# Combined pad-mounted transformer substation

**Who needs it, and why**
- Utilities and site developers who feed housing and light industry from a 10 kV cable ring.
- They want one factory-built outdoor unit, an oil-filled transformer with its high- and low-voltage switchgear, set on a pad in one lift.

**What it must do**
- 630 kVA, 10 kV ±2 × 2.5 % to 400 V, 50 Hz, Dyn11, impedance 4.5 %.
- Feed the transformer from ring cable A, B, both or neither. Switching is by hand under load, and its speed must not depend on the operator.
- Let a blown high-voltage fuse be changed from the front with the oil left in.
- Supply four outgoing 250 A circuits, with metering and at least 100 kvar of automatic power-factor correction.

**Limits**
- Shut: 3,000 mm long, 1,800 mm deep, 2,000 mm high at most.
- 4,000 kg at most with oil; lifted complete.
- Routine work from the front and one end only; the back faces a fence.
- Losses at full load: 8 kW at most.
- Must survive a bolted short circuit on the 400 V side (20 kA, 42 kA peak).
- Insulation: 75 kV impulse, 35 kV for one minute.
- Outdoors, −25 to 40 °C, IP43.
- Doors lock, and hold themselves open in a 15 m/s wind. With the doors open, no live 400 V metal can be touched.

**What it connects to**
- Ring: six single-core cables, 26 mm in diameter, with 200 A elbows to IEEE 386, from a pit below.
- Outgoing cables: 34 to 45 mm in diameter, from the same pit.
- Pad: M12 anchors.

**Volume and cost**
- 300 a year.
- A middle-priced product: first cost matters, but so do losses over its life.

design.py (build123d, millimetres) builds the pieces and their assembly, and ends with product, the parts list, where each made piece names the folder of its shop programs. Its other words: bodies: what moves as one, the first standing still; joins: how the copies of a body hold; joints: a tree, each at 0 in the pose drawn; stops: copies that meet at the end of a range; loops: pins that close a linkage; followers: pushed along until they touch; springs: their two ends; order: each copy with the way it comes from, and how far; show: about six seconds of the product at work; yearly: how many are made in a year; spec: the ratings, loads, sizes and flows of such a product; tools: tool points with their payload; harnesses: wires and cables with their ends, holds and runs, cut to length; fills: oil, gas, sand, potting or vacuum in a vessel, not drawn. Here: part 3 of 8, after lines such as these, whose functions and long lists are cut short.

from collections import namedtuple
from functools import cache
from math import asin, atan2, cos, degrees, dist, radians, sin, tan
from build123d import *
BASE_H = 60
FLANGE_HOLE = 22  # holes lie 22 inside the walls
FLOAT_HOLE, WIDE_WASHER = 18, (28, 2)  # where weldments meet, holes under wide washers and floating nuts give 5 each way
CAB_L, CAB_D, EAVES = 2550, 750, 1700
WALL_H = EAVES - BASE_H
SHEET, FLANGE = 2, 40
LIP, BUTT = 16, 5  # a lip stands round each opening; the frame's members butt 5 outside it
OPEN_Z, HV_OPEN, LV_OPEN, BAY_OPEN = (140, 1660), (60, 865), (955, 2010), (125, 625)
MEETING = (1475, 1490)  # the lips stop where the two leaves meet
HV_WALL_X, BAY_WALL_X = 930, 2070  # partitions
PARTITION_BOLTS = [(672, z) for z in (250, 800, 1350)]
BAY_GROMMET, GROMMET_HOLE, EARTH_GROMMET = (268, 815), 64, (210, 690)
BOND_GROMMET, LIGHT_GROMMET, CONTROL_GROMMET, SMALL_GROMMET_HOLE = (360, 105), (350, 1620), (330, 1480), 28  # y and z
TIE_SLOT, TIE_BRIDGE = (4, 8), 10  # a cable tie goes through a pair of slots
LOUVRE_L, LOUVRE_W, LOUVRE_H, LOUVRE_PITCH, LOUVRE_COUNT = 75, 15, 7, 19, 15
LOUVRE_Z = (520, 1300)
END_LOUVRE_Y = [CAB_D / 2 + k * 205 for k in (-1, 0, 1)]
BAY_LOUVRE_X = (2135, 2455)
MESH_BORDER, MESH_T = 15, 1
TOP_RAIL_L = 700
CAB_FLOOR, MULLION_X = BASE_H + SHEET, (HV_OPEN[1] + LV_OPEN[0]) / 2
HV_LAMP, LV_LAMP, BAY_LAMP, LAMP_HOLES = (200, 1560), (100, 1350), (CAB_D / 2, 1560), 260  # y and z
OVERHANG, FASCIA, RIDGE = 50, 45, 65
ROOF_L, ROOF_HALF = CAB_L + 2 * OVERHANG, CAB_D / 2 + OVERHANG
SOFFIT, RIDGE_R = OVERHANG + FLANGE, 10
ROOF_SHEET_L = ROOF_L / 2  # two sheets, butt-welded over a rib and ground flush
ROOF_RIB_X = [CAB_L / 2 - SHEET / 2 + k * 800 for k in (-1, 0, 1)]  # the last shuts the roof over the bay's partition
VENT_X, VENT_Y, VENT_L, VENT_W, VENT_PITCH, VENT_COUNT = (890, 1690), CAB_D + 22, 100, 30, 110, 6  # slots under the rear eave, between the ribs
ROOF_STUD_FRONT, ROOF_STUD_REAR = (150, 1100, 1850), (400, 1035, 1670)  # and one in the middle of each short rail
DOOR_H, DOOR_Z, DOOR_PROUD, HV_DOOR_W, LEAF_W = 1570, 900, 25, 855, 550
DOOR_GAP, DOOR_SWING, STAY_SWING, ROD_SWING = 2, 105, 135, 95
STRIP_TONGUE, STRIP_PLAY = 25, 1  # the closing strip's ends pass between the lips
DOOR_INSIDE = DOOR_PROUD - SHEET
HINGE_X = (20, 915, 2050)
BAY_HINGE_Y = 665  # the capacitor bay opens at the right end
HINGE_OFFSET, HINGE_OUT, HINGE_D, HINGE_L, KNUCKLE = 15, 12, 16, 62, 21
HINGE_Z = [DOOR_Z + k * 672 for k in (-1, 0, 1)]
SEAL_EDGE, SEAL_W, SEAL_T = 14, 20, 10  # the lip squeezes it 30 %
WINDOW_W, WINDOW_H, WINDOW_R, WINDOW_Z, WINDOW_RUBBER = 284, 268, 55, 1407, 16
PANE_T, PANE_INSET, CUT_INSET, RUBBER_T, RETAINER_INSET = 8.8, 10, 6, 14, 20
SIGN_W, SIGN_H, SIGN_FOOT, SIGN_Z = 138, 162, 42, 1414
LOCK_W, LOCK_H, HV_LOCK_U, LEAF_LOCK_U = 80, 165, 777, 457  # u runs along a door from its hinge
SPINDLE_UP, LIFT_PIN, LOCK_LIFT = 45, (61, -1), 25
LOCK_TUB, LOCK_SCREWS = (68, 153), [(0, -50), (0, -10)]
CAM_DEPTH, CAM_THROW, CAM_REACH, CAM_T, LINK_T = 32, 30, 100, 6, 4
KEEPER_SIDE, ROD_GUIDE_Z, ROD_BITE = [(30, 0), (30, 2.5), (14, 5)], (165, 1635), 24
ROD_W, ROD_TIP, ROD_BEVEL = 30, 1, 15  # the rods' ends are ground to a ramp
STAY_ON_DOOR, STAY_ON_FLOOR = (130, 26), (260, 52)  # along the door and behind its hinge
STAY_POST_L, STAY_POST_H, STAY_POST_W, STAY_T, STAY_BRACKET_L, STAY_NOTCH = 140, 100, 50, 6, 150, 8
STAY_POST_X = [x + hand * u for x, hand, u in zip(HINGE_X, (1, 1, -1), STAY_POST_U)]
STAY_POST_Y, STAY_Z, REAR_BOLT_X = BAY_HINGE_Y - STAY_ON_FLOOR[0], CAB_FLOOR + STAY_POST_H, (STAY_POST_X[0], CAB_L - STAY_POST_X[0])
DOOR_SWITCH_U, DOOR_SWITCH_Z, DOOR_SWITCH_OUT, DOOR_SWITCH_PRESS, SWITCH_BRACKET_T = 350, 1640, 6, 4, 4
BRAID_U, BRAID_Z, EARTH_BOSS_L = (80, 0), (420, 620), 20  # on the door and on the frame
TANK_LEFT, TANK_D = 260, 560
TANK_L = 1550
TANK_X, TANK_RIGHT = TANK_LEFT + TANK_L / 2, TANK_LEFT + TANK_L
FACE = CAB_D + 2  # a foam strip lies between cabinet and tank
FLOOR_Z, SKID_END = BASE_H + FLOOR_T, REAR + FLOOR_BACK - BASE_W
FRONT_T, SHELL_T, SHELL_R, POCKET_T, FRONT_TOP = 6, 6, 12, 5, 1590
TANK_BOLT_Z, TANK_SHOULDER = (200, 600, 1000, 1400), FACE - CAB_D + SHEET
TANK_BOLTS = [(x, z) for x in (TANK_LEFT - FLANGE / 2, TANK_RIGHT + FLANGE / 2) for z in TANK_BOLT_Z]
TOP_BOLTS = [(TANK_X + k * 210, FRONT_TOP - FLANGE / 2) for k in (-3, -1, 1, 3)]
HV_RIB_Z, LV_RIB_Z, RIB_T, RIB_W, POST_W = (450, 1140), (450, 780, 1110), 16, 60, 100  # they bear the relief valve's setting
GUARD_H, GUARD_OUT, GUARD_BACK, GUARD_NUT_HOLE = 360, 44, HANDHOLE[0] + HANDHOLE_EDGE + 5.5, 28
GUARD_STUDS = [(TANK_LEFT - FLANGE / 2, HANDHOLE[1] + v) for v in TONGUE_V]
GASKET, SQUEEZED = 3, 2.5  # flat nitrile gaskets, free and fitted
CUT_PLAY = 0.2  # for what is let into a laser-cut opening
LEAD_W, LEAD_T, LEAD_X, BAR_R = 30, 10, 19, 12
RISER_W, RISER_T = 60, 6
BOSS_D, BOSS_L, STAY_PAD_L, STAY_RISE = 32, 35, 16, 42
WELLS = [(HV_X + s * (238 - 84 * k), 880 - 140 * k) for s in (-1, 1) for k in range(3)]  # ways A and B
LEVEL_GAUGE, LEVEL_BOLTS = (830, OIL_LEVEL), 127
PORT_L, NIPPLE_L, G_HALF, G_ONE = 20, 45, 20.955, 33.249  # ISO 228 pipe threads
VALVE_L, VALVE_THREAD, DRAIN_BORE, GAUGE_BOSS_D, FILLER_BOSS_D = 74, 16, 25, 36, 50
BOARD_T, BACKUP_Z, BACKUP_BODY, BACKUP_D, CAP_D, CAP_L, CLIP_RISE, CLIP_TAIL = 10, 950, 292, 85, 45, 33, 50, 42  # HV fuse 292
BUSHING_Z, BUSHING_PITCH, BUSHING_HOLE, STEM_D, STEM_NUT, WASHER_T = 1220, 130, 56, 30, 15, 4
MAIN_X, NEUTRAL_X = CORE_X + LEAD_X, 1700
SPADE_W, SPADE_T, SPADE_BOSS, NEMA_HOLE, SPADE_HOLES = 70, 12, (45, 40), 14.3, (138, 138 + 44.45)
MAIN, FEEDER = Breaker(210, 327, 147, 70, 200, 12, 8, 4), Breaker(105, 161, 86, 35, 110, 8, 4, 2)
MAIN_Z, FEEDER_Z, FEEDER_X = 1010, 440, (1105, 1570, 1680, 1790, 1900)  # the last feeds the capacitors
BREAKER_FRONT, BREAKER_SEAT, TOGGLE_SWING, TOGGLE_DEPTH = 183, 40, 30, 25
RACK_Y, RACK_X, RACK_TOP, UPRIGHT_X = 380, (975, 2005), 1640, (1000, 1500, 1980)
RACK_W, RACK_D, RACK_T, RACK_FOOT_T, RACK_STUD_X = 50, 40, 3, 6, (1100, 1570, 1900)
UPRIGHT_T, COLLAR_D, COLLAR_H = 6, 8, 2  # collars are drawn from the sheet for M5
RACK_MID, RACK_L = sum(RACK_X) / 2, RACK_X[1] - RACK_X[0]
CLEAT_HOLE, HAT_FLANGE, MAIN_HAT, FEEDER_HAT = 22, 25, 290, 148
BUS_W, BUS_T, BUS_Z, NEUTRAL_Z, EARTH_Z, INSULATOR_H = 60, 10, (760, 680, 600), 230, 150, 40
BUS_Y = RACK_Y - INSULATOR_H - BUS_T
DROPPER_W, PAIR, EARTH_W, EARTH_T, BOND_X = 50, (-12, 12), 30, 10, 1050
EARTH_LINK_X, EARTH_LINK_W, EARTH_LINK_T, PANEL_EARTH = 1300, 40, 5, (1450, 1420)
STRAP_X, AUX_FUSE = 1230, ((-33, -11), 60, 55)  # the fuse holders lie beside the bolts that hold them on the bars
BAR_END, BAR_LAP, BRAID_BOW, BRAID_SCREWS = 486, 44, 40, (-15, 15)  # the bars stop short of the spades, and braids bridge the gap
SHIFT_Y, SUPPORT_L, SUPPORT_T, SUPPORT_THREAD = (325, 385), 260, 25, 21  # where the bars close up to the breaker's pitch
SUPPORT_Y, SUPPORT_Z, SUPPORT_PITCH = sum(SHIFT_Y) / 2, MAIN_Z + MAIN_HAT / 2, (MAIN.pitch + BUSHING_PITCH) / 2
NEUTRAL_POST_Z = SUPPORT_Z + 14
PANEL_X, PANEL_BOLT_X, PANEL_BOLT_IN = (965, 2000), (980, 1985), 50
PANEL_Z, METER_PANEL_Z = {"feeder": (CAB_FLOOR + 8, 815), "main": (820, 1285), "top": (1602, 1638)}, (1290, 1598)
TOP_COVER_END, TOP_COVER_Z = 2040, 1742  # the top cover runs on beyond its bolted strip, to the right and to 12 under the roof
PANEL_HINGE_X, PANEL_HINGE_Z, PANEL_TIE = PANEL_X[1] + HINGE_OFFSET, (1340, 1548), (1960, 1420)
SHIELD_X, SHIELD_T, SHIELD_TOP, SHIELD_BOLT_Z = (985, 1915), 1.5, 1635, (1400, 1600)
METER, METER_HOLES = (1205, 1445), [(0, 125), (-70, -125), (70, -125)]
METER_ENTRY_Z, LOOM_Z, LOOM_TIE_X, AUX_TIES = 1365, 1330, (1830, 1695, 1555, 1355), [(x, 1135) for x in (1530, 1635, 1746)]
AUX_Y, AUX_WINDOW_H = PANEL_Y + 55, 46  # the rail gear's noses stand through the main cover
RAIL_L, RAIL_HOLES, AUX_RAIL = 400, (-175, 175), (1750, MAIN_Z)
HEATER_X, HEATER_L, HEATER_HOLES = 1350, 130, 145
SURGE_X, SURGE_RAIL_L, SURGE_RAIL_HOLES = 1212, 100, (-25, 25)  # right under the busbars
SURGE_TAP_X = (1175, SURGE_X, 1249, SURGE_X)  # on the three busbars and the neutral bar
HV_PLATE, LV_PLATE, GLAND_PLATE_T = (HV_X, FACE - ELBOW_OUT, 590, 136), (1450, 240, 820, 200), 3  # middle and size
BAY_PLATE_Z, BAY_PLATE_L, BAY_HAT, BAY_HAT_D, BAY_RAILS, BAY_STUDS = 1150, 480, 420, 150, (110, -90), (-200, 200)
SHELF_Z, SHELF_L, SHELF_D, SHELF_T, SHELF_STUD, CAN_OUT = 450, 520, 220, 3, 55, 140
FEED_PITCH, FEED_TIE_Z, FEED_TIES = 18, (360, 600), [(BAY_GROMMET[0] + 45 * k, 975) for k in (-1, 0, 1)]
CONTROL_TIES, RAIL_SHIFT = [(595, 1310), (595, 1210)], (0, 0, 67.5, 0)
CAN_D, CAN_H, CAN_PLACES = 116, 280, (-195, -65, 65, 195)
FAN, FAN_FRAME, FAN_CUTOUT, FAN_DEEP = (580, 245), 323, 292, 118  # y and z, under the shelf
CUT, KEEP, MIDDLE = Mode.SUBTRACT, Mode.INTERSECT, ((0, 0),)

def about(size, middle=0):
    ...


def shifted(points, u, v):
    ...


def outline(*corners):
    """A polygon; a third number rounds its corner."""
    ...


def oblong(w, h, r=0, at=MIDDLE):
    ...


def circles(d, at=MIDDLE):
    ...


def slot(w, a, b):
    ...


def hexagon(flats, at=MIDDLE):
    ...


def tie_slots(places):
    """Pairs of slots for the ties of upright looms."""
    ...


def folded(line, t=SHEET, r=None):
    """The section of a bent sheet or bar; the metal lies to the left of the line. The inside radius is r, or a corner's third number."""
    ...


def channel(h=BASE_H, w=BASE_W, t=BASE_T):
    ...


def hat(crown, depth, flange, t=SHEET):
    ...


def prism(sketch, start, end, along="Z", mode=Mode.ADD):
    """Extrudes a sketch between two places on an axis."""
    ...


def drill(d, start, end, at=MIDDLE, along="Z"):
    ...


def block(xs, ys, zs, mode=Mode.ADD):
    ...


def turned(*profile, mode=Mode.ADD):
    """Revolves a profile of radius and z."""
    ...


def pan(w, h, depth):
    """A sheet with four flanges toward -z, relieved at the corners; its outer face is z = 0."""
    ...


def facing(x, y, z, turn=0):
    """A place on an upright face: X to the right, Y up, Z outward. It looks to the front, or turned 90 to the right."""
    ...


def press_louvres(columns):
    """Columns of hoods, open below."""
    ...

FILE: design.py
def make_backup_fuse():
    with BuildPart() as fuse:
        Cylinder(BACKUP_D / 2, BACKUP_BODY)
        Cylinder(CAP_D / 2, BACKUP_BODY + 2 * CAP_L)
    return fuse.part


def make_fuse_clip():
    """HV clip 292, with an end stop and a terminal tail toward +y."""
    with BuildPart() as clip:
        prism(circles(CAP_D + 3, [(0, CLIP_RISE)]), -13, 13, "Y")
        block((-13, 13), (-13, 13), (0, CLIP_RISE))
        drill(CAP_D - 0.4, -13, 13, [(0, CLIP_RISE)], "Y")
        block((-11.5, 11.5), (-13, 13), (3, CLIP_RISE), CUT)
        block((-30, 30), (-13, 13), (CLIP_RISE + 10, CLIP_RISE + 30), CUT)
        for s in (-1, 1):  # flared lips lead the cap in
            prism(outline(*[(s * x, CLIP_RISE + z) for x, z in ((20, 10), (21.8, 10), (27, 18), (25.7, 18.8))]), -13, 13, "Y")
        block((-13, 13), (-13, CLIP_TAIL + 13), (0, 3))
        block((-8, 8), (CAP_L / 2 + 0.8, CAP_L / 2 + 2.8), (0, CLIP_RISE - 8))
        drill(9, 0, 3, [(0, 0), (0, CLIP_TAIL)])
    return clip.part


# ---- Tank fittings


def make_level_gauge():
    bolts = [(0, y) for y in about(LEVEL_BOLTS)]
    with BuildPart() as gauge:
        prism(oblong(35, 159, 8), 0, 17)
        prism(oblong(17.5, LEVEL_BOLTS - 26), 15, 17, mode=CUT)
        prism(circles(12, bolts), -21, 0)
        prism(hexagon(18, bolts), 17, 22)
    return gauge.part


def make_dial(d, stem=0):
    with BuildPart() as dial:
        prism(circles(G_HALF), -14, 0)
        prism(hexagon(27), 0, 12)
        turned((0, 12), (d / 2, 12, 3), (d / 2, 40), (d / 2 - 4, 40), (d / 2 - 4, 38), (0, 38))
        with Locations((0, 0, 38)), PolarLocations(d / 2 - 9, 13, -45, 270, endpoint=True):
            Box(6, 0.8, 0.6, mode=CUT)
        prism(outline((-2, -8), (2, -8), (0.4, d / 2 - 13), (-0.4, d / 2 - 13)), 38, 39)  # pointer
        if stem:
            prism(circles(12), -stem, 0)
    return dial.part


def make_relief_valve():
    with BuildPart() as valve:
        prism(circles(G_HALF), -14, 0)
        prism(hexagon(27), 0, 12)
        turned((0, 12), (12, 12), (12, 42), (14, 42), (14, 48), (3, 48), (3, 56), (0, 56))
        with Locations(Pos(0, 0, 68) * Rot(0, 90, 0)):  # pull ring
            Torus(14, 1.5)
        drill(12, -14, 30)
    return valve.part


def make_screw_plug():
    with BuildPart() as plug:
        turned((0, -16), (G_ONE / 2 - 1.6, -16), (G_ONE / 2, -14.4), (G_ONE / 2, 0), (19.5, 0), (19.5, 5), (0, 5))
        prism(hexagon(17), -4, 5, mode=CUT)
    return plug.part


def make_drain_valve():
    with BuildPart() as body:
        prism(circles(40), *about(VALVE_L - 2 * VALVE_THREAD), "X")
        prism(circles(17), 0, 37.6)
        for s in (-1, 1):
            prism(hexagon(40), s * VALVE_L / 2, s * (VALVE_L / 2 - VALVE_THREAD - 1), "X")
            drill(G_ONE, s * VALVE_L / 2, s * (VALVE_L / 2 - VALVE_THREAD), along="X")
        drill(25, *about(VALVE_L), along="X")
        Sphere(17.65, mode=CUT)
        drill(10.2, 0, 40)
    return body.part


def make_drain_lever():
    with BuildPart() as lever:
        Sphere(17.5)
        prism(circles(10), 0, 46)
        drill(25, -20, 20, along="X")
        prism(folded([(-10, 38), (14, 38), (30, 53), (115, 53)], 3.5), -9.5, 9.5, "Y")
        prism(hexagon(16), 41.5, 47)
    return lever.part


def make_tank_seal():
    with BuildPart() as seal:
        block(about(TANK_L + 2 * FLANGE), (0, FRONT_TOP - FLOOR_Z), about(GASKET))
        block(about(TANK_L), (0, FRONT_TOP - FLANGE - FLOOR_Z), about(GASKET), CUT)
        drill(10, *about(GASKET), shifted(TANK_BOLTS + TOP_BOLTS, TANK_X, FLOOR_Z))
        drill(GUARD_NUT_HOLE - 8, *about(GASKET), shifted(GUARD_STUDS, TANK_X, FLOOR_Z))
    return seal.part


# ---- Cabinet; z counts from the top of the base

SILL_H, HEADER_Z = OPEN_Z[0] - BASE_H, OPEN_Z[1] - BASE_H
BEYOND_OPENING = [(0, SILL_H - BUTT), (HEADER_Z + BUTT, WALL_H)]


def hinge_holes(u):
    return [(u, z - BASE_H + s * KNUCKLE) for z in HINGE_Z for s in (-1, 1)]


def make_end_wall():
    lip = HV_OPEN[0] - SHEET
    with BuildPart() as wall:
        prism(folded([(TANK_LEFT, CAB_D), (0, CAB_D), (0, 0), (lip, 0), (lip, -LIP)]), 0, WALL_H)
        for zs in BEYOND_OPENING:
            block((HV_OPEN[0] - BUTT, HV_OPEN[0]), (-LIP, SHEET), zs, CUT)
        drill(FLOAT_HOLE, CAB_D - SHEET, CAB_D, [(TANK_LEFT - FLANGE / 2, z - BASE_H) for z in TANK_BOLT_Z], "Y")
        drill(GUARD_NUT_HOLE, CAB_D - SHEET, CAB_D, shifted(GUARD_STUDS, 0, BASE_H), "Y")
        drill(7, 0, SHEET, hinge_holes(HINGE_X[0]), "Y")
        press_louvres([facing(0, y, z - BASE_H, -90) for y in END_LOUVRE_Y for z in LOUVRE_Z])
    return wall.part


def make_front_panel():
    left, lip = LV_OPEN[1] - CAB_L, BAY_OPEN[0] - SHEET
    with BuildPart() as panel:
        prism(folded([(left + SHEET, -LIP), (left + SHEET, 0), (0, 0), (0, lip), (LIP, lip)]), 0, WALL_H)
        for zs in BEYOND_OPENING:
            block((left, left + BUTT), (-LIP, SHEET), zs, CUT)
            block((-SHEET, LIP), (BAY_OPEN[0] - BUTT, BAY_OPEN[0]), zs, CUT)
        drill(7, 0, SHEET, hinge_holes(HINGE_X[2] - CAB_L), "Y")
        press_louvres([facing(x - CAB_L, 0, z - BASE_H) for x in BAY_LOUVRE_X for z in LOUVRE_Z])
    return panel.part


def make_rear_panel():
    edge = BAY_OPEN[1] - CAB_D
    with BuildPart() as panel:
        prism(folded([(LIP, edge + SHEET), (0, edge + SHEET), (0, 0), (TANK_RIGHT - CAB_L, 0)]), 0, WALL_H)
        for zs in BEYOND_OPENING:
            block((-SHEET, LIP), (edge, edge + BUTT), zs, CUT)
        drill(FLOAT_HOLE, -SHEET, 0, [(TANK_RIGHT + FLANGE / 2 - CAB_L, z - BASE_H) for z in TANK_BOLT_Z], "Y")
        drill(7, -SHEET, 0, hinge_holes(BAY_HINGE_Y - CAB_D), "X")
        press_louvres([facing(x - CAB_L, 0, z - BASE_H, 180) for x in BAY_LOUVRE_X for z in LOUVRE_Z])
    return panel.part


def frame_member(line, opening, relief, gaps=(), studs=()):
    """A sill or header along x; its lip is cut back at the ends and in the gaps."""
    start, end = opening[0] - BUTT, opening[1] + BUTT
    with BuildPart() as member:
        prism(folded(line), start, end, "X")
        for xs in ((start, opening[0]), (opening[1], end), *gaps):
            block(xs, (-LIP, SHEET), relief, CUT)
        if studs:
            drill(FLOAT_HOLE, -SHEET, 0, [(x, FLANGE_HOLE) for x in studs])
    return member.part


def sill(opening, gaps=()):
    return frame_member([(-LIP, SILL_H - SHEET), (0, SILL_H - SHEET), (0, 0)], opening, (SILL_H - BUTT, SILL_H), gaps)

def header(opening, studs, gaps=()):
    low = OPEN_Z[1] - EAVES
    return frame_member([(FLANGE, 0), (0, 0), (0, low + SHEET), (-LIP, low + SHEET)], opening, (low, low + BUTT), gaps, studs)


FRONT_OPEN, FRONT_GAPS, END_OPEN = (HV_OPEN[0], LV_OPEN[1]), [(HV_OPEN[1], LV_OPEN[0]), MEETING], about(BAY_OPEN[1] - BAY_OPEN[0])


def make_front_sill():
    return sill(FRONT_OPEN, FRONT_GAPS)


def make_end_sill():
    return sill(END_OPEN)


def make_front_header():
    return header(FRONT_OPEN, ROOF_STUD_FRONT, FRONT_GAPS)


def make_end_header():
    return header(END_OPEN, [0])


def make_rear_header():
    with BuildPart() as member:
        prism(folded([(0, FRONT_TOP - FLANGE - EAVES), (0, 0), (-FLANGE, 0)]), *about(TANK_L), "X")
        drill(FLOAT_HOLE, -SHEET, 0, [(x - TANK_X, -FLANGE_HOLE) for x in ROOF_STUD_REAR])
        drill(FLOAT_HOLE, -SHEET, 0, shifted(TOP_BOLTS, TANK_X, EAVES), "Y")
    return member.part


def make_mullion():
    left, right = about(LV_OPEN[0] - HV_OPEN[1] - 2 * SHEET)
    with BuildPart() as mullion:
        prism(folded([(left, -LIP), (left, 0), (right, 0), (right, -LIP)]), SILL_H - BUTT, HEADER_Z + BUTT)
        drill(7, 0, SHEET, hinge_holes(HINGE_X[1] - MULLION_X), "Y")
    return mullion.part


def make_top_rail():
    with BuildPart() as rail:
        prism(folded([(FLANGE, 0), (SHEET, 0), (SHEET, -30)]), *about(TOP_RAIL_L), "X")
        drill(FLOAT_HOLE, -SHEET, 0, [(0, FLANGE_HOLE)])
    return rail.part


FLOOR_BOLTS = [(x, FLANGE_HOLE) for x in STAY_POST_X] + [(CAB_L - FLANGE_HOLE, STAY_POST_Y)] + [(x, CAB_D - FLANGE_HOLE) for x in REAR_BOLT_X]


def make_cabinet_floor():
    with BuildPart() as floor:
        prism(oblong(CAB_L - 2 * SHEET, CAB_D - 2 * SHEET, 3, [(CAB_L / 2, CAB_D / 2)]), 0, SHEET)
        for x, y, length, width in (HV_PLATE, LV_PLATE):  # cable entries
            prism(oblong(length - 44, width - 56, 5, [(x, y)]), 0, SHEET, mode=CUT)
            drill(8, 0, SHEET, shifted(plate_studs((x, y, length, width)), -x, -y))
        drill(8, 0, SHEET, [(x, RACK_Y + RACK_D / 2) for x in RACK_STUD_X])
        drill(12, 0, SHEET, FLOOR_BOLTS)
        drill(SMALL_GROMMET_HOLE, 0, SHEET, [EARTH_GROMMET])
    return floor.part


def partition(top_flange, notch):
    top = WALL_H - (SHEET if top_flange > 0 else 2 * SHEET)
    with BuildPart() as wall:
        prism(folded([(top_flange, top), (0, top), (0, 0), (30, 0)]), SHEET, CAB_D - SHEET, "Y")
        for ys in ((0, FLANGE + 1), (CAB_D - FLANGE - 1, CAB_D)):
            block((-30, 30), ys, (WALL_H - SHEET - notch, WALL_H), CUT)
    return wall.part


def make_hv_partition():
    lamps = [(y, HV_LAMP[1]) for y in about(LAMP_HOLES, HV_LAMP[0])] + [(LV_LAMP[0], z) for z in about(LAMP_HOLES, LV_LAMP[1])]
    with BuildPart() as wall:
        add(partition(-30, BUTT))
        block((0, 30), (FACE - RIB_W - 2, CAB_D), (0, FRONT_TOP - FLANGE - BUTT - CAB_FLOOR), CUT)  # the tank's post closes the rest
        drill(FLOAT_HOLE, 0, SHEET, shifted(PARTITION_BOLTS, 0, CAB_FLOOR), "X")
        drill(6.4, 0, SHEET, shifted(lamps, 0, CAB_FLOOR), "X")
        drill(SMALL_GROMMET_HOLE, 0, SHEET, shifted([BOND_GROMMET, LIGHT_GROMMET], 0, CAB_FLOOR), "X")
    return wall.part


def make_bay_partition():
    studs = [SHELF_Z + SHELF_STUD, *[BAY_PLATE_Z + z for z in hat_holes(BAY_HAT)]]
    with BuildPart() as wall:
        add(partition(30, 31))
        drill(8, 0, SHEET, [(CAB_D / 2 + y, z - CAB_FLOOR) for y in BAY_STUDS for z in studs], "X")
        drill(GROMMET_HOLE, 0, SHEET, shifted([BAY_GROMMET], 0, CAB_FLOOR), "X")
        drill(SMALL_GROMMET_HOLE, 0, SHEET, shifted([CONTROL_GROMMET], 0, CAB_FLOOR), "X")
        prism(oblong(*TIE_SLOT, 1, [(BAY_GROMMET[0] + (k - 1.5) * FEED_PITCH, z - CAB_FLOOR) for k in range(4) for z in FEED_TIE_Z]), 0, SHEET, "X", CUT)
        drill(6.4, 0, SHEET, [(y, BAY_LAMP[1] - CAB_FLOOR) for y in about(LAMP_HOLES, BAY_LAMP[0])], "X")
        prism(oblong(FAN_CUTOUT, FAN_CUTOUT, at=shifted([FAN], 0, CAB_FLOOR)), 0, SHEET, "X", CUT)  # filter fan 292
    return wall.part


def plate_studs(plate):
    return [(k * (plate[2] / 2 - 30), s * (plate[3] / 2 - 14)) for k in (-1, 0, 1) for s in (-1, 1)]


def gland_plate(plate, hole, xs):
    with BuildPart() as part:
        prism(oblong(*plate[2:], 5), 0, GLAND_PLATE_T)
        drill(10, 0, GLAND_PLATE_T, plate_studs(plate))
        drill(hole, 0, GLAND_PLATE_T, [(x - plate[0], 0) for x in xs])
    return part.part


def make_hv_gland_plate():
    return gland_plate(HV_PLATE, 40.3, [x for x, z in WELLS])  # gland hole M40


def make_lv_gland_plate():
    return gland_plate(LV_PLATE, 63.3, FEEDER_X[:4])  # gland hole M63


def make_cable_gland(d, flats, high, bore, plugged=False):
    with BuildPart() as gland:
        turned((bore / 2, -9), (d / 2, -9), (d / 2, high, 5), (bore / 2, high))
        for zs in ((0, 9), (14, high - 8)):
            prism(hexagon(flats), *zs)
        drill(bore, -9, high)
        if plugged:
            prism(circles(bore), high - 12, high - 2)
    return gland.part


def make_grommet(hole, bore, sheet=SHEET):
    r, lip = hole / 2, hole / 2 + round(hole / 10) / 2
    with BuildPart() as grommet:
        turned((bore / 2, -3), (lip, -3, 2), (lip, 0), (r, 0), (r, sheet), (lip, sheet), (lip, sheet + 3, 2), (bore / 2, sheet + 3))
    return grommet.part


def make_insect_screen(columns):
    middle, cell = (columns[0] + columns[-1]) / 2, LOUVRE_L / 3
    with BuildPart() as screen:
        with BuildSketch():
            Rectangle(columns[-1] - columns[0] + LOUVRE_L + 2 * MESH_BORDER, LOUVRE_COUNT * LOUVRE_PITCH + 2 * MESH_BORDER)
            with Locations(*[(column - middle, 0) for column in columns]), GridLocations(cell, LOUVRE_PITCH, 3, LOUVRE_COUNT):
                Rectangle(cell - 2, LOUVRE_PITCH - 2, mode=CUT)
        extrude(amount=MESH_T)
    return screen.part


# ---- Roof; z counts from the eaves

ROOF_LINE = [(ROOF_HALF, 0), (ROOF_HALF, FASCIA), (0, RIDGE, RIDGE_R), (-ROOF_HALF, FASCIA), (-ROOF_HALF, 0)]


def make_roof():
    with BuildPart() as roof:
        prism(folded(ROOF_LINE), *about(ROOF_SHEET_L), "X")
    return roof.part


def roof_web(half, foot, flange):
    """An upright sheet that follows the roof's underside, with a flange along its foot."""
    eave = RIDGE - SHEET - (RIDGE - FASCIA) * half / ROOF_HALF
    with BuildPart() as web:
        prism(folded([(0, RIDGE), (0, foot), (flange, foot)]), -half, half, "Y")
        prism(outline((-half, 0), (half, 0), (half, eave, SHEET), (0, RIDGE - SHEET, RIDGE_R), (-half, eave, SHEET)), 0, flange, "X", KEEP)
    return web.part


def make_roof_gable():
    return roof_web(ROOF_HALF - SHEET, 0, SOFFIT)


def make_roof_rib():
    return roof_web(ROOF_HALF - 4 * SHEET, SHEET, 25)


def make_roof_soffit():
    with BuildPart() as soffit:
        prism(folded([(SHEET, 25), (SHEET, 0), (SOFFIT, 0)]), *about(ROOF_L - 2 * SOFFIT), "X")
    return soffit.part


VENT_SLOTS = [(k - (VENT_COUNT - 1) / 2) * VENT_PITCH for k in range(VENT_COUNT)]


def make_rear_soffit():
    with BuildPart() as soffit:
        add(make_roof_soffit())
        prism(oblong(VENT_L, VENT_W, at=[(CAB_L / 2 - middle + x, CAB_D + OVERHANG - VENT_Y) for middle in VENT_X for x in VENT_SLOTS]), 0, SHEET, mode=CUT)
    return soffit.part


def make_eave_screen():
    cell = VENT_L / 4
    with BuildPart() as screen:
        with BuildSketch():
            Rectangle(VENT_COUNT * VENT_PITCH + MESH_BORDER, VENT_W + 12)
            with Locations(*[(x, 0) for x in VENT_SLOTS]), GridLocations(cell, VENT_W / 2, 4, 2):
                Rectangle(cell - 2, VENT_W / 2 - 2, mode=CUT)
        extrude(amount=MESH_T)
    return screen.part


# ---- Doors; a leaf's origin is the middle of its outer face


def window_shape(inset, at=MIDDLE):
    return oblong(WINDOW_W - 2 * inset, WINDOW_H - 2 * inset, WINDOW_R - inset, at)


def door_pan(width, hand):
    """hand is 1 for hinges on the left, -1 on the right."""
    with BuildPart() as leaf:
        add(pan(width, DOOR_H, DOOR_PROUD - DOOR_GAP))
        drill(6.6, -hand * width / 2, -hand * (width / 2 - SHEET), [(z - DOOR_Z, HINGE_OUT - DOOR_PROUD) for z in HINGE_Z], "X")
    return leaf.part


def locking_leaf(width, hand, lock_u):
    lock_x = hand * (lock_u - HINGE_OFFSET - width / 2)
    with BuildPart() as leaf:
        add(door_pan(width, hand))
        prism(oblong(LOCK_TUB[0] + 0.6, LOCK_TUB[1] + 0.6, 3, [(lock_x, 0)]), -SHEET, 0, mode=CUT)
    return leaf.part


def make_hv_door():
    return locking_leaf(HV_DOOR_W, 1, HV_LOCK_U)


def make_lock_leaf():
    return locking_leaf(LEAF_W, -1, LEAF_LOCK_U)


def make_window_leaf():
    with BuildPart() as leaf:
        add(door_pan(LEAF_W, 1))
        prism(window_shape(CUT_INSET, [(0, WINDOW_Z - DOOR_Z)]), -SHEET, 0, mode=CUT)
    return leaf.part


def make_window_rubber():
    with BuildPart() as rubber:
        prism(window_shape(0), *about(RUBBER_T))
        prism(window_shape(WINDOW_RUBBER), *about(RUBBER_T), mode=CUT)
        fillet(rubber.edges().group_by(Axis.Z)[-1], 4)
        prism(window_shape(0) - window_shape(CUT_INSET), *about(SHEET), mode=CUT)
        prism(window_shape(PANE_INSET), *about(PANE_T), mode=CUT)
    return rubber.part


def make_window_pane():
    """Two toughened plies on a PVB film: it bears 20 J, and stays shut if it cracks."""
    with BuildPart() as pane:
        prism(window_shape(PANE_INSET), *about(PANE_T))
    return pane.part


def make_window_retainer():
    """Welded in behind the rubber. It overlaps the pane by 10 all round, so that a blow can't drive it in."""
    crown, rise = WINDOW_H / 2 + 4, (RUBBER_T - SHEET) / 2
    side = [(crown, rise), (crown + 12, 0), (crown + 28, 0)]
    with BuildPart() as retainer:
        prism(folded([*[(-y, z) for y, z in side[::-1]], *side]), *about(WINDOW_W + 16), "X")
        prism(window_shape(RETAINER_INSET), 0, RUBBER_T, mode=CUT)
    return retainer.part


def make_warning_sign():
    half = SIGN_W / 2
    with BuildPart() as sign:
        prism(outline((-half, 0, 3), (half, 0, 3), (half, SIGN_FOOT, 5), (0, SIGN_H, 5), (-half, SIGN_FOOT, 5)), 0, 1)
    return sign.part


def make_door_stiffener():
    with BuildPart() as stiffener:
        prism(hat(36, 18, 14), *about(DOOR_H - 210), "Y")
    return stiffener.part


def make_closing_strip():
    """On the window leaf's edge; the other leaf shuts on it and seals on its lip. Its tongues lap the sill and the header where their lips stop."""
    length, meeting_x = OPEN_Z[1] - OPEN_Z[0] - 2 * BUTT, sum(MEETING) / 2 - HINGE_X[1] - HINGE_OFFSET - LEAF_W
    with BuildPart() as strip:
        prism(folded([(-12, 0), (30, 0), (30, LIP)]), *about(length), "Y")
        prism(oblong(MEETING[1] - MEETING[0] - 2 * STRIP_PLAY, length + 2 * STRIP_TONGUE, SHEET, [(meeting_x, 0)]), 0, SHEET)
    return strip.part


def make_door_seal(width):
    with BuildPart() as seal:
        prism(oblong(width - 2 * SEAL_EDGE, DOOR_H - 2 * SEAL_EDGE), -SEAL_T, 0)
        prism(oblong(width - 2 * (SEAL_EDGE + SEAL_W), DOOR_H - 2 * (SEAL_EDGE + SEAL_W)), -SEAL_T, 0, mode=CUT)
    return seal.part


def make_window_leaf_seal():
    """On three sides; on the fourth the other leaf's seal shuts on the closing strip."""
    flange = LEAF_W / 2 - 2 * SHEET
    with BuildPart() as seal:
        for edge, mode in ((SEAL_EDGE, Mode.ADD), (SEAL_EDGE + SEAL_W, CUT)):
            block((edge - LEAF_W / 2, flange), about(DOOR_H - 2 * edge), (-SEAL_T, 0), mode)
    return seal.part


def make_hinge_frame_half():
    with BuildPart() as half:
        for s in (-1, 1):
            prism(circles(HINGE_D), s * KNUCKLE / 2, s * HINGE_L / 2, "Y")
        chamfer(half.edges().filter_by(GeomType.CIRCLE), 0.8)
        for s in (-1, 1):
            block(about(12), (s * (KNUCKLE / 2 + 2), s * (HINGE_L / 2 - 2)), (-HINGE_OUT, 0))
        prism(circles(6), *about(KNUCKLE), "Y")
        prism(circles(6, [(0, -KNUCKLE), (0, KNUCKLE)]), -HINGE_OUT - 12, -HINGE_OUT)
    return half.part


def make_hinge_door_half():
    with BuildPart() as half:
        prism(circles(HINGE_D), *about(KNUCKLE - 0.1), "Y")
        block((0, HINGE_OFFSET), about(KNUCKLE - 0.1), about(12))
        drill(6.1, *about(KNUCKLE), along="Y")
        drill(6, HINGE_OFFSET - 10, HINGE_OFFSET, along="X")
    return half.part


def make_lock_case():
    with BuildPart() as case:
        prism(oblong(LOCK_W, LOCK_H, 4), 0, 3)
        chamfer(case.edges().group_by(Axis.Z)[-1], 1)
        prism(oblong(*LOCK_TUB, 3), -14, 0)
        prism(oblong(LOCK_TUB[0] - 6, LOCK_TUB[1] - 9, 2), -10, 3, mode=CUT)
        prism(circles(30, [(0, SPINDLE_UP)]), 0.3 - CAM_DEPTH, -14)
        drill(14.1, -CAM_DEPTH, 0, [(0, SPINDLE_UP)])
        prism(circles(12, LOCK_SCREWS), -19, -14)
        drill(5, -19, -11, LOCK_SCREWS)
        prism(oblong(4, 16, at=[(-8.2, -28), (8.2, -28)]), -10, 2)  # the folded handle's nose lies between these
        prism(oblong(40, 18, 7, [(0, -56)]), -10, 2)  # cap over the key barrel
    return case.part


def make_lock_clamp():
    half = LOCK_TUB[0] / 2 + 4
    with BuildPart() as clamp:
        prism(folded([(-half, -SHEET), (-half, -22), (half, -22), (half, -SHEET)]), -65, 3, "Y")
        drill(5.5, -22, -20, LOCK_SCREWS)
    return clamp.part


def make_lock_spindle():
    y, z = LIFT_PIN[0] - SPINDLE_UP, LIFT_PIN[1]
    end = 0.2 - CAM_DEPTH - CAM_T
    with BuildPart() as spindle:
        turned((0, -CAM_DEPTH), (7, -CAM_DEPTH), (7, -10), (24, -10), (24, -6), (0, -6))
        prism(oblong(9, 9), end, -CAM_DEPTH)
        prism(slot(8, (y, z - 4), (y, z)), -8, 8, "X")
        prism(circles(4, [(y, z)]), -15, 15, "X")
        drill(6, end, end + 12)
    return spindle.part


def make_lock_handle():
    y, z = LIFT_PIN
    with BuildPart() as handle:
        prism(outline((y + 4, 5.5), (y + 4, 9.5, 2), (-26, 9.5, 6), (-34, 14, 4), (-45, 14, 3), (-45, 5.5)), -29, 29, "X")
        for s in (-1, 1):
            prism(slot(8, (y, z), (y, z + 6)), s * 8.2, s * 15, "X")
        drill(4.1, -15, 15, [LIFT_PIN], "X")
        prism(oblong(12, 12, at=[(0, -28)]), -10, 6)
    return handle.part


def make_lock_cam():
    with BuildPart() as cam:
        prism(circles(2 * CAM_THROW + 20), -CAM_T, 0)
        prism(oblong(CAM_REACH, 30, 6, [(CAM_REACH / 2, 0)]), -CAM_T, 0)
        prism(oblong(9 + CUT_PLAY, 9 + CUT_PLAY), -CAM_T, 0, mode=CUT)
        drill(6, -CAM_T, 0, [(0, -CAM_THROW), (0, CAM_THROW)])
    return cam.part


def make_cam_keeper():
    with BuildPart() as keeper:
        prism(outline(*KEEPER_SIDE, *[(-y, z) for y, z in KEEPER_SIDE[::-1]]), *about(25), "X")  # its ramps draw the door onto its seal
    return keeper.part


def lock_rod(end, ground=True):
    """end 0 reaches behind the sill, end 1 behind the header."""
    guide, edge = (abs(z[end] - DOOR_Z - SPINDLE_UP) - CAM_THROW for z in (ROD_GUIDE_Z, OPEN_Z))
    tip, face, ramp = edge + ROD_BITE, LINK_T / 2, (LINK_T - ROD_TIP) / tan(radians(ROD_BEVEL))
    with BuildPart() as rod:
        prism(outline((-10, -10, 8), (10, -10, 8), (ROD_W / 2, tip, 5), (-ROD_W / 2, tip, 5)), *about(LINK_T))
        drill(8.2, *about(LINK_T))
        prism(slot(8.3, (0, guide - 1), (0, guide + CAM_THROW + 2)), *about(LINK_T), mode=CUT)
        if ground:
            prism(outline((tip, ROD_TIP - face), (tip, face), (tip - ramp, face)), *about(ROD_W), "X", CUT)
    return rod.part


def make_lower_lock_rod():
    return lock_rod(0)


def make_upper_lock_rod():
    return lock_rod(1)


def tapped_post(length):
    with BuildPart() as post:
        prism(circles(25), 0, length)
        drill(6, length - 12, length)
        drill(5, length - 15, length)
    return post.part


def make_earth_boss():
    return tapped_post(EARTH_BOSS_L)


def make_rod_guide():
    return tapped_post(DOOR_PROUD)


def make_stay_post():
    """Its web lies on the sill, and its foot is bolted through to the base."""
    with BuildPart() as post:
        prism(channel(STAY_POST_H, STAY_POST_W, STAY_T), *about(STAY_POST_L), "X")
        drill(12, 0, STAY_T, [(0, FLANGE_HOLE - SHEET)])
        drill(6, STAY_POST_H - STAY_T, STAY_POST_H, [(0, STAY_ON_FLOOR[1] - HINGE_OUT - SHEET)])
    return post.part


def make_stay_bracket():
    reach = DOOR_INSIDE - HINGE_OUT + STAY_ON_DOOR[1]
    side = [(STAY_BRACKET_L / 2, 0), (STAY_BRACKET_L / 2, -2 * STAY_T), (15, -reach - 12)]
    with BuildPart() as bracket:
        prism(folded([(40, 0), (-STAY_T, 0), (-STAY_T, -reach - 12)], STAY_T), *about(STAY_BRACKET_L), "X")
        prism(outline(*side, *[(-x, z) for x, z in side[::-1]]), -STAY_T, 40, "Y", KEEP)
        drill(6, -STAY_T, 0, [(0, -reach)], "Y")
    return bracket.part


def make_door_stay():
    """The slot's end stops the door; pushed aside there, the notch holds it open against the wind."""
    reach = (Vector(STAY_ON_DOOR).rotate(Axis.Z, -DOOR_SWING) - Vector(STAY_ON_FLOOR)).length - 0.15
    with BuildPart() as stay:
        prism(slot(30, (0, 0), (reach, 0)) + circles(44, [(reach, STAY_NOTCH / 2)]), 0, LINK_T)
        drill(8.2, 0, LINK_T)
        prism(slot(8.3, (dist(STAY_ON_DOOR, STAY_ON_FLOOR) - 3, 0), (reach, 0)) + slot(8.3, (reach, 0), (reach, STAY_NOTCH)), 0, LINK_T, mode=CUT)
    return stay.part


def make_door_switch_bracket():
    back = -SHEET - SWITCH_BRACKET_T
    with BuildPart() as bracket:
        prism(folded([(0, DOOR_SWITCH_OUT + 8), (0, back), (50, back)], SWITCH_BRACKET_T), -18, 18, "X")
        drill(4, 0, SWITCH_BRACKET_T, [(-10, DOOR_SWITCH_OUT), (10, DOOR_SWITCH_OUT)], "Y")
    return bracket.part


def make_door_switch():
    with BuildPart() as body:
        prism(oblong(31, 67, 2, [(0, -21.5)]), 0, 30)
        drill(4.3, 0, 30, [(-10, 0), (10, 0)])
        prism(hexagon(24, [(0, 15)]), -60, -55, "Y")  # its cable gland
        prism(circles(22, [(0, 15)]), -78, -60, "Y")
        drill(10, -78, -46, [(0, 15)], "Y")
        drill(8.2, -2, 12, [(0, 12.5)], "Y")
    return body.part


def make_door_switch_plunger():
    with BuildPart() as plunger:
        prism(circles(8, [(0, 12.5)]), 4, 21, "Y")
    return plunger.part


def make_lamp():
    with BuildPart() as lamp:
        prism(oblong(LAMP_HOLES + 20, 40, 5), 0, 4)
        prism(outline((-18, 0), (18, 0), (18, 30, 14), (-18, 30, 14)), *about(LAMP_HOLES - 30), "X")
        drill(5.5, 0, 4, [(x, 0) for x in about(LAMP_HOLES)])
    return lamp.part


# ---- LV rack


def terminal(breaker):
    """How far a terminal screw lies from the breaker's middle."""
    return 0.445 * breaker.h


def pad_top(breaker):
    return 0.3 * breaker.d + breaker.pad


def pad_y(breaker):
    return BREAKER_FRONT + breaker.d - pad_top(breaker)


def terminals(breaker):
    return [(k * breaker.pitch, s * terminal(breaker)) for s in (1, -1) for k in (-1, 0, 1)]


def fixings(breaker):
    return [(a * breaker.pitch / 2, b * breaker.holes / 2) for a, b in ((-1, -1), (1, 1), (-1, 1), (1, -1))[:breaker.fixings]]


def hat_holes(crown):
    return about(crown + HAT_FLANGE + 3)


def tapped_collars(places, face, back, along="Z"):
    """Threads M5 from a sheet's face, in collars that stand on its back."""
    end = back + (COLLAR_H if back > face else -COLLAR_H)
    prism(circles(COLLAR_D, places), back, end, along)
    drill(5, face, end, places, along)


MAIN_BOLT_Z, FEEDER_BOLT_Z = ([z + dz for dz in hat_holes(crown)] for z, crown in ((MAIN_Z, MAIN_HAT), (FEEDER_Z, FEEDER_HAT)))
MAIN_BOLT_X, AUX_BOLT_X = [x + PAIR[0] for x in UPRIGHT_X[:2]], [x + PAIR[1] for x in UPRIGHT_X[1:]]  # the two carriers share the middle upright
CLEAT_X = (HV_WALL_X + SHEET + CLEAT_HOLE, BAY_WALL_X - CLEAT_HOLE)


def make_rack_upright():
    foot = CAB_FLOOR + RACK_FOOT_T
    with BuildPart() as upright:
        prism(Pos(RACK_W / 2, 0) * Rot(0, 0, 90) * channel(RACK_W, RACK_D, UPRIGHT_T), 0, RACK_TOP - foot)
        drill(8, 0, UPRIGHT_T, [(0, z - foot) for z in (*BUS_Z, NEUTRAL_Z)], "Y")
        drill(6, 0, UPRIGHT_T, [(0, z - foot) for z in (EARTH_Z, *FEEDER_BOLT_Z, *SHIELD_BOLT_Z)] + [(x, z - foot) for x in PAIR for z in MAIN_BOLT_Z], "Y")
    return upright.part


def make_rack_beam():
    line = [(-RACK_W / 2, RACK_D), (-RACK_W / 2, 0), (RACK_W / 2, 0), (RACK_W / 2, RACK_D)]
    with BuildPart() as beam:
        prism(folded(line, RACK_T), CLEAT_X[0] - 14 - RACK_MID, CLEAT_X[1] + 14 - RACK_MID, "X")
        drill(10, 0, RACK_T, [(x - RACK_MID, 0) for x in CLEAT_X])
    return beam.part


def make_rack_foot():
    with BuildPart() as foot:
        prism(oblong(RACK_L, RACK_W), 0, RACK_FOOT_T)
        drill(10, 0, RACK_FOOT_T, [(x - RACK_MID, 0) for x in RACK_STUD_X])
    return foot.part


def make_rack_cleat():
    with BuildPart() as cleat:
        prism(folded([(CLEAT_HOLE + 14, 0), (0, 0), (0, -40)], RACK_T), *about(RACK_W), "Y")
        drill(9, -RACK_T, 0, [(CLEAT_HOLE, 0)])
    return cleat.part


def carrier(length, crown, depth, bolts, hole, tapped, ties=()):
    """A hat section, bolted by its flanges; its crown is tapped M5."""
    with BuildPart() as plate:
        prism(hat(crown, depth, HAT_FLANGE, RACK_T), *about(length), "X")
        drill(hole, 0, RACK_T, [(x, y) for x in bolts for y in hat_holes(crown)])
        tapped_collars(tapped, depth, depth - RACK_T)
        if ties:
            prism(tie_slots(ties), depth - RACK_T, depth, mode=CUT)
    return plate.part


MAIN_FIXINGS = [(MAIN_X + x, MAIN_Z + y) for x, y in fixings(MAIN)]
AUX_FIXINGS = [(AUX_RAIL[0] + x, AUX_RAIL[1]) for x in RAIL_HOLES]
FEEDER_FIXINGS = [(middle + x, FEEDER_Z + y) for middle in FEEDER_X for x, y in fixings(FEEDER)] + [(x, FEEDER_Z) for x in about(HEATER_HOLES, HEATER_X)]
FEEDER_FIXINGS += [(SURGE_X + x, FEEDER_Z) for x in SURGE_RAIL_HOLES]
BAY_FIXINGS = [(x, y) for y in BAY_RAILS for x in RAIL_HOLES]


def upper_carrier(bolts, face, tapped, ties=()):
    middle, span = sum(bolts) / 2, bolts[1] - bolts[0]
    return carrier(span + 22, MAIN_HAT, RACK_Y - face, about(span), 7, shifted(tapped, middle, MAIN_Z), shifted(ties, middle, MAIN_Z))


def make_main_carrier():
    holes = [(x - sum(MAIN_BOLT_X) / 2, RACK_Y - SUPPORT_Y) for x in about(SUPPORT_PITCH, MAIN_X)]
    with BuildPart() as plate:
        add(upper_carrier(MAIN_BOLT_X, BREAKER_FRONT + MAIN.d, MAIN_FIXINGS))
        drill(9, MAIN_HAT / 2 - RACK_T, MAIN_HAT / 2, holes, "Y")
    return plate.part


def make_auxiliary_carrier():
    with BuildPart() as plate:
        add(upper_carrier(AUX_BOLT_X, AUX_Y, AUX_FIXINGS, AUX_TIES))
        drill(9, 0, RACK_T, shifted([(NEUTRAL_X, NEUTRAL_POST_Z)], sum(AUX_BOLT_X) / 2, MAIN_Z))
    return plate.part


def make_feeder_carrier():
    return carrier(RACK_L, FEEDER_HAT, RACK_Y - BREAKER_FRONT - FEEDER.d, [x - RACK_MID for x in UPRIGHT_X], 7, shifted(FEEDER_FIXINGS, RACK_MID, FEEDER_Z))


def make_bay_carrier():
    return carrier(BAY_PLATE_L, BAY_HAT, BAY_HAT_D, BAY_STUDS, 10, BAY_FIXINGS, shifted(FEED_TIES + CONTROL_TIES, CAB_D / 2, BAY_PLATE_Z))


def make_capacitor_shelf():
    with BuildPart() as shelf:
        prism(folded([(SHELF_STUD + 25, SHELF_T), (0, SHELF_T), (0, SHELF_D), (-30, SHELF_D)], SHELF_T), *about(SHELF_L), "X")
        drill(10, 0, SHELF_T, [(x, SHELF_STUD) for x in BAY_STUDS])
        drill(13, -SHELF_T, 0, [(x, CAN_OUT) for x in CAN_PLACES], "Y")
    return shelf.part


def long_bar(width, thickness, holes, fixing=9):
    with BuildPart() as bar:
        prism(oblong(RACK_L, width), -thickness, 0)
        for d, xs in [(fixing, UPRIGHT_X), *holes]:
            drill(d, -thickness, 0, [(x - RACK_MID, 0) for x in xs])
    return bar.part


def main_taps(phase):
    return [MAIN_X + (phase - 1) * MAIN.pitch + dx for dx in PAIR]


def feeder_taps(phase):
    return [x + (phase - 1) * FEEDER.pitch for x in FEEDER_X]


def make_busbar_a():
    return long_bar(BUS_W, BUS_T, [(11, main_taps(0)), (8, [*feeder_taps(0), SURGE_TAP_X[0]])])


def make_busbar_b():
    return long_bar(BUS_W, BUS_T, [(11, main_taps(1)), (8, [*feeder_taps(1), SURGE_TAP_X[1]])])


def make_busbar_c():
    return long_bar(BUS_W, BUS_T, [(11, main_taps(2)), (8, [*feeder_taps(2), SURGE_TAP_X[2]])])


def make_neutral_bar():
    return long_bar(BUS_W, BUS_T, [(11, [EARTH_LINK_X, *[NEUTRAL_X + dx for dx in PAIR]]), (9, feeder_taps(0)), (8, SURGE_TAP_X[3:])])


def make_lv_earth_bar():
    return long_bar(EARTH_W, EARTH_T, [(11, [EARTH_LINK_X, STRAP_X]), (9, feeder_taps(1)), (8, [BOND_X])], 7)


def make_earth_link():
    low, high = RACK_Y - EARTH_T - BUS_Y, BUS_T + EARTH_LINK_T
    with BuildPart() as link:
        prism(folded([(low, -18), (low, 20), (high, 20 + low - high), (high, NEUTRAL_Z - EARTH_Z + 20)], EARTH_LINK_T, 6), *about(EARTH_LINK_W), "X")
        drill(11, 0, low, [(0, 0), (0, NEUTRAL_Z - EARTH_Z)], "Y")
    return link.part


def make_earth_strap():
    """From the LV earth bar back to the tank; its 200 mm2 carry a fault of 22 kA for 1.7 s."""
    reach = FACE - BOSS_L - RACK_Y
    with BuildPart() as strap:
        prism(folded([(0, 20), (0, -30), (reach, -30), (reach, 20)], EARTH_LINK_T, 6), *about(EARTH_LINK_W), "X")
        drill(11, 0, EARTH_LINK_T, along="Y")
        drill(13.5, reach - EARTH_LINK_T, reach, along="Y")
    return strap.part


def main_dropper(phase):
    step, top = BUS_Y - pad_y(MAIN), MAIN_Z - terminal(MAIN) - BUS_Z[phase]
    with BuildPart() as bar:
        prism(folded([(0, -25), (0, 28), (-step, 28 + step), (-step, top + 16)], BUS_T, BAR_R), *about(DROPPER_W), "X")
        drill(11, -BUS_T, 0, [(x, 0) for x in PAIR], "Y")
        drill(13.5, -step - BUS_T, -step, [(0, top)], "Y")
    return bar.part


def make_main_dropper_a():
    return main_dropper(0)


def make_main_dropper_b():
    return main_dropper(1)


def make_main_dropper_c():
    return main_dropper(2)


def feeder_dropper(phase):
    step, low = BUS_Y - pad_y(FEEDER), FEEDER_Z + terminal(FEEDER) - BUS_Z[phase]
    with BuildPart() as bar:
        prism(folded([(-step, low - 8.5), (-step, -28), (0, -28), (0, 14)], RISER_T, 8), -10, 10, "X")
        drill(9, -RISER_T, 0, along="Y")
        drill(8.5, -step - RISER_T, -step, [(0, low)], "Y")
    return bar.part


def make_feeder_dropper_a():
    return feeder_dropper(0)


def make_feeder_dropper_b():
    return feeder_dropper(1)


def make_feeder_dropper_c():
    return feeder_dropper(2)


SPADE_TOP, SPADE_END = BUSHING_Z + SPADE_T / 2, 16 - SPADE_HOLES[0]
BRAID_HOLES = [(x, BAR_END - BAR_LAP / 2 - FACE) for x in BRAID_SCREWS]

def make_spade_braid():
    """A bowed link from a spade, whose top at the front plate is the origin, to the top of its bar. It takes up 6 each way, and keeps all strain off the porcelain."""
    start, end = -SPADE_HOLES[1] - 16, BAR_END - FACE
    line = [(end - BAR_LAP, BUS_T), (end + 8, BUS_T), (end + 20, BRAID_BOW), (start - 24, BRAID_BOW), (start - 12, 0), (SPADE_END, 0)]
    with BuildPart() as braid:
        prism(folded(line, BUS_T, 8), *about(BUS_W), "X")
        drill(NEMA_HOLE, 0, BUS_T, [(0, -out) for out in SPADE_HOLES])  # NEMA lug 2
        drill(11, BUS_T, 2 * BUS_T, BRAID_HOLES)
    return braid.part


def make_bar_support():
    """It stands on the main carrier. Each incoming bar is bolted down on it, so that the forces of a short circuit between them end here."""
    high = SPADE_TOP - SUPPORT_Z
    with BuildPart() as support:
        prism(oblong(SUPPORT_L, SUPPORT_T), 0, high)
        for d, depth in ((8, SUPPORT_THREAD), (6.8, SUPPORT_THREAD + 4)):
            drill(d, high - depth, high, [(k * SUPPORT_PITCH, 0) for k in (-1, 0, 1)])
            drill(d, 0, depth, [(x, 0) for x in about(SUPPORT_PITCH)])
    return support.part


def incoming_bar(phase):
    """From a braid forward and down to the main breaker; the origin is the spade's top at the front plate."""
    front, low = pad_y(MAIN) - FACE, MAIN_Z + terminal(MAIN) - SPADE_TOP
    shift, mitre = (phase - 1) * (MAIN.pitch - BUSHING_PITCH), (1 - phase) * 8
    plan = [(shift, front - BUS_T, DROPPER_W, 0), (shift, SHIFT_Y[0] - FACE, DROPPER_W, mitre), (0, SHIFT_Y[1] - FACE, BUS_W, mitre), (0, BAR_END - FACE, BUS_W, 0)]
    with BuildPart() as bar:
        prism(folded([(front, low - 16), (front, 0), (BAR_END - FACE, 0)], BUS_T, BAR_R), -BUSHING_PITCH, BUSHING_PITCH, "X")
        prism(outline(*[(x + w / 2, y + m) for x, y, w, m in plan], *[(x - w / 2, y - m) for x, y, w, m in plan[::-1]]), low - 16, BUS_T, mode=KEEP)
        drill(10, 0, BUS_T, BRAID_HOLES)
        drill(9, 0, BUS_T, [(shift / 2, SUPPORT_Y - FACE)])
        drill(13.5, front - BUS_T, front, [(shift, low)], "Y")
    return bar.part


def make_incoming_bar_a():
    return incoming_bar(0)


def make_incoming_bar_b():
    return incoming_bar(1)


def make_incoming_bar_c():
    return incoming_bar(2)


def make_neutral_drop():
    front, low, step = BUS_Y + 2 * BUS_T - FACE, NEUTRAL_Z - SPADE_TOP, 80
    with BuildPart() as bar:
        line = [(front, low - 25), (front, low + 30), (front + step, low + 30 + step), (front + step, 0), (BAR_END - FACE, 0)]
        prism(folded(line, BUS_T, BAR_R), *about(BUS_W), "X")
        drill(10, 0, BUS_T, BRAID_HOLES)
        drill(9, front + step - BUS_T, front + step, [(0, NEUTRAL_POST_Z - SPADE_TOP)], "Y")
        drill(11, front - BUS_T, front, [(x, low) for x in PAIR], "Y")
    return bar.part


def panel_bolts(name):
    low, high = PANEL_Z[name]
    inset = min(PANEL_BOLT_IN, (high - low) / 2)
    return [(x, z) for x in PANEL_BOLT_X for z in sorted({low + inset, high - inset})]


PANEL_BOLTS = [bolt for name in PANEL_Z for bolt in panel_bolts(name)]


def cover_rail(line, wall_x, bolts):
    with BuildPart() as rail:
        prism(folded(line, RACK_T), PANEL_Z["feeder"][0] - DOOR_Z, OPEN_Z[1] - DOOR_Z)
        tapped_collars(shifted(bolts, wall_x, DOOR_Z), 0, RACK_T, "Y")
    return rail.part


def make_left_cover_rail():
    return cover_rail([(0, 25), (0, 0), (100, 0)], HV_WALL_X + SHEET, sorted(PANEL_BOLTS)[:5])


def make_right_cover_rail():
    """It bears the meter panel's hinges, and is cut back beside them for the loom."""
    with BuildPart() as rail:
        add(cover_rail([(-100, 0), (0, 0), (0, 25)], BAY_WALL_X, sorted(PANEL_BOLTS)[5:]))
        block((-100, PANEL_X[1] - BUTT - BAY_WALL_X), (0, RACK_T), [z - DOOR_Z for z in METER_PANEL_Z], CUT)
        drill(7, 0, RACK_T, shifted([(PANEL_HINGE_X, z + s * KNUCKLE) for z in PANEL_HINGE_Z for s in (-1, 1)], BAY_WALL_X, DOOR_Z), "Y")
    return rail.part


def dead_front(name, *cutouts):
    """A cover with its top and bottom edges folded forward; its origin is the lower left corner of its face. A cutout is a width, a height and its places."""
    left, (low, high) = PANEL_X[0], PANEL_Z[name]
    with BuildPart() as cover:
        prism(folded([(0, 14), (0, -SHEET), (high - low, -SHEET), (high - low, 14)]), 0, PANEL_X[1] - left, "X")
        drill(7, -SHEET, 0, shifted(panel_bolts(name), left, low))
        for w, h, places in cutouts:
            prism(oblong(w, h, at=shifted(places, left, low)), -SHEET, 0, mode=CUT)
    return cover.part


def make_feeder_cover():
    """The surge protector's flags are read through the slot."""
    return dead_front("feeder", (80, 70, [(x, FEEDER_Z) for x in FEEDER_X]), (54, 10, [(SURGE_X, FEEDER_Z + 8)]))


def make_main_cover():
    """The test terminals lie in its window, so that the current transformers are shorted with the cover on."""
    _, left, *_, right, _ = rail_edges(RAIL_ROWS[0])
    return dead_front("main", (170, 150, [(MAIN_X, MAIN_Z)]), (right - left + 1, AUX_WINDOW_H, [AUX_RAIL]))


def make_top_cover():
    """It keeps hands from reaching over the meter panel; a notch clears the roof's middle rib. The gaps at its ends are still to be closed."""
    left, low = PANEL_X[0], PANEL_Z["top"][0]
    high, rib = TOP_COVER_Z - low, ROOF_RIB_X[1] - left
    with BuildPart() as cover:
        prism(folded([(0, 14), (0, -SHEET), (high, -SHEET), (high, 14)]), 0, TOP_COVER_END - left, "X")
        drill(7, -SHEET, 0, shifted(panel_bolts("top"), left, low))
        block((rib - 8, rib + 33), (EAVES - 4 - low, high), (-SHEET, 14), CUT)
    return cover.part


METER_FIXINGS = [(METER[0] + x, METER[1] + y) for x, y in METER_HOLES]
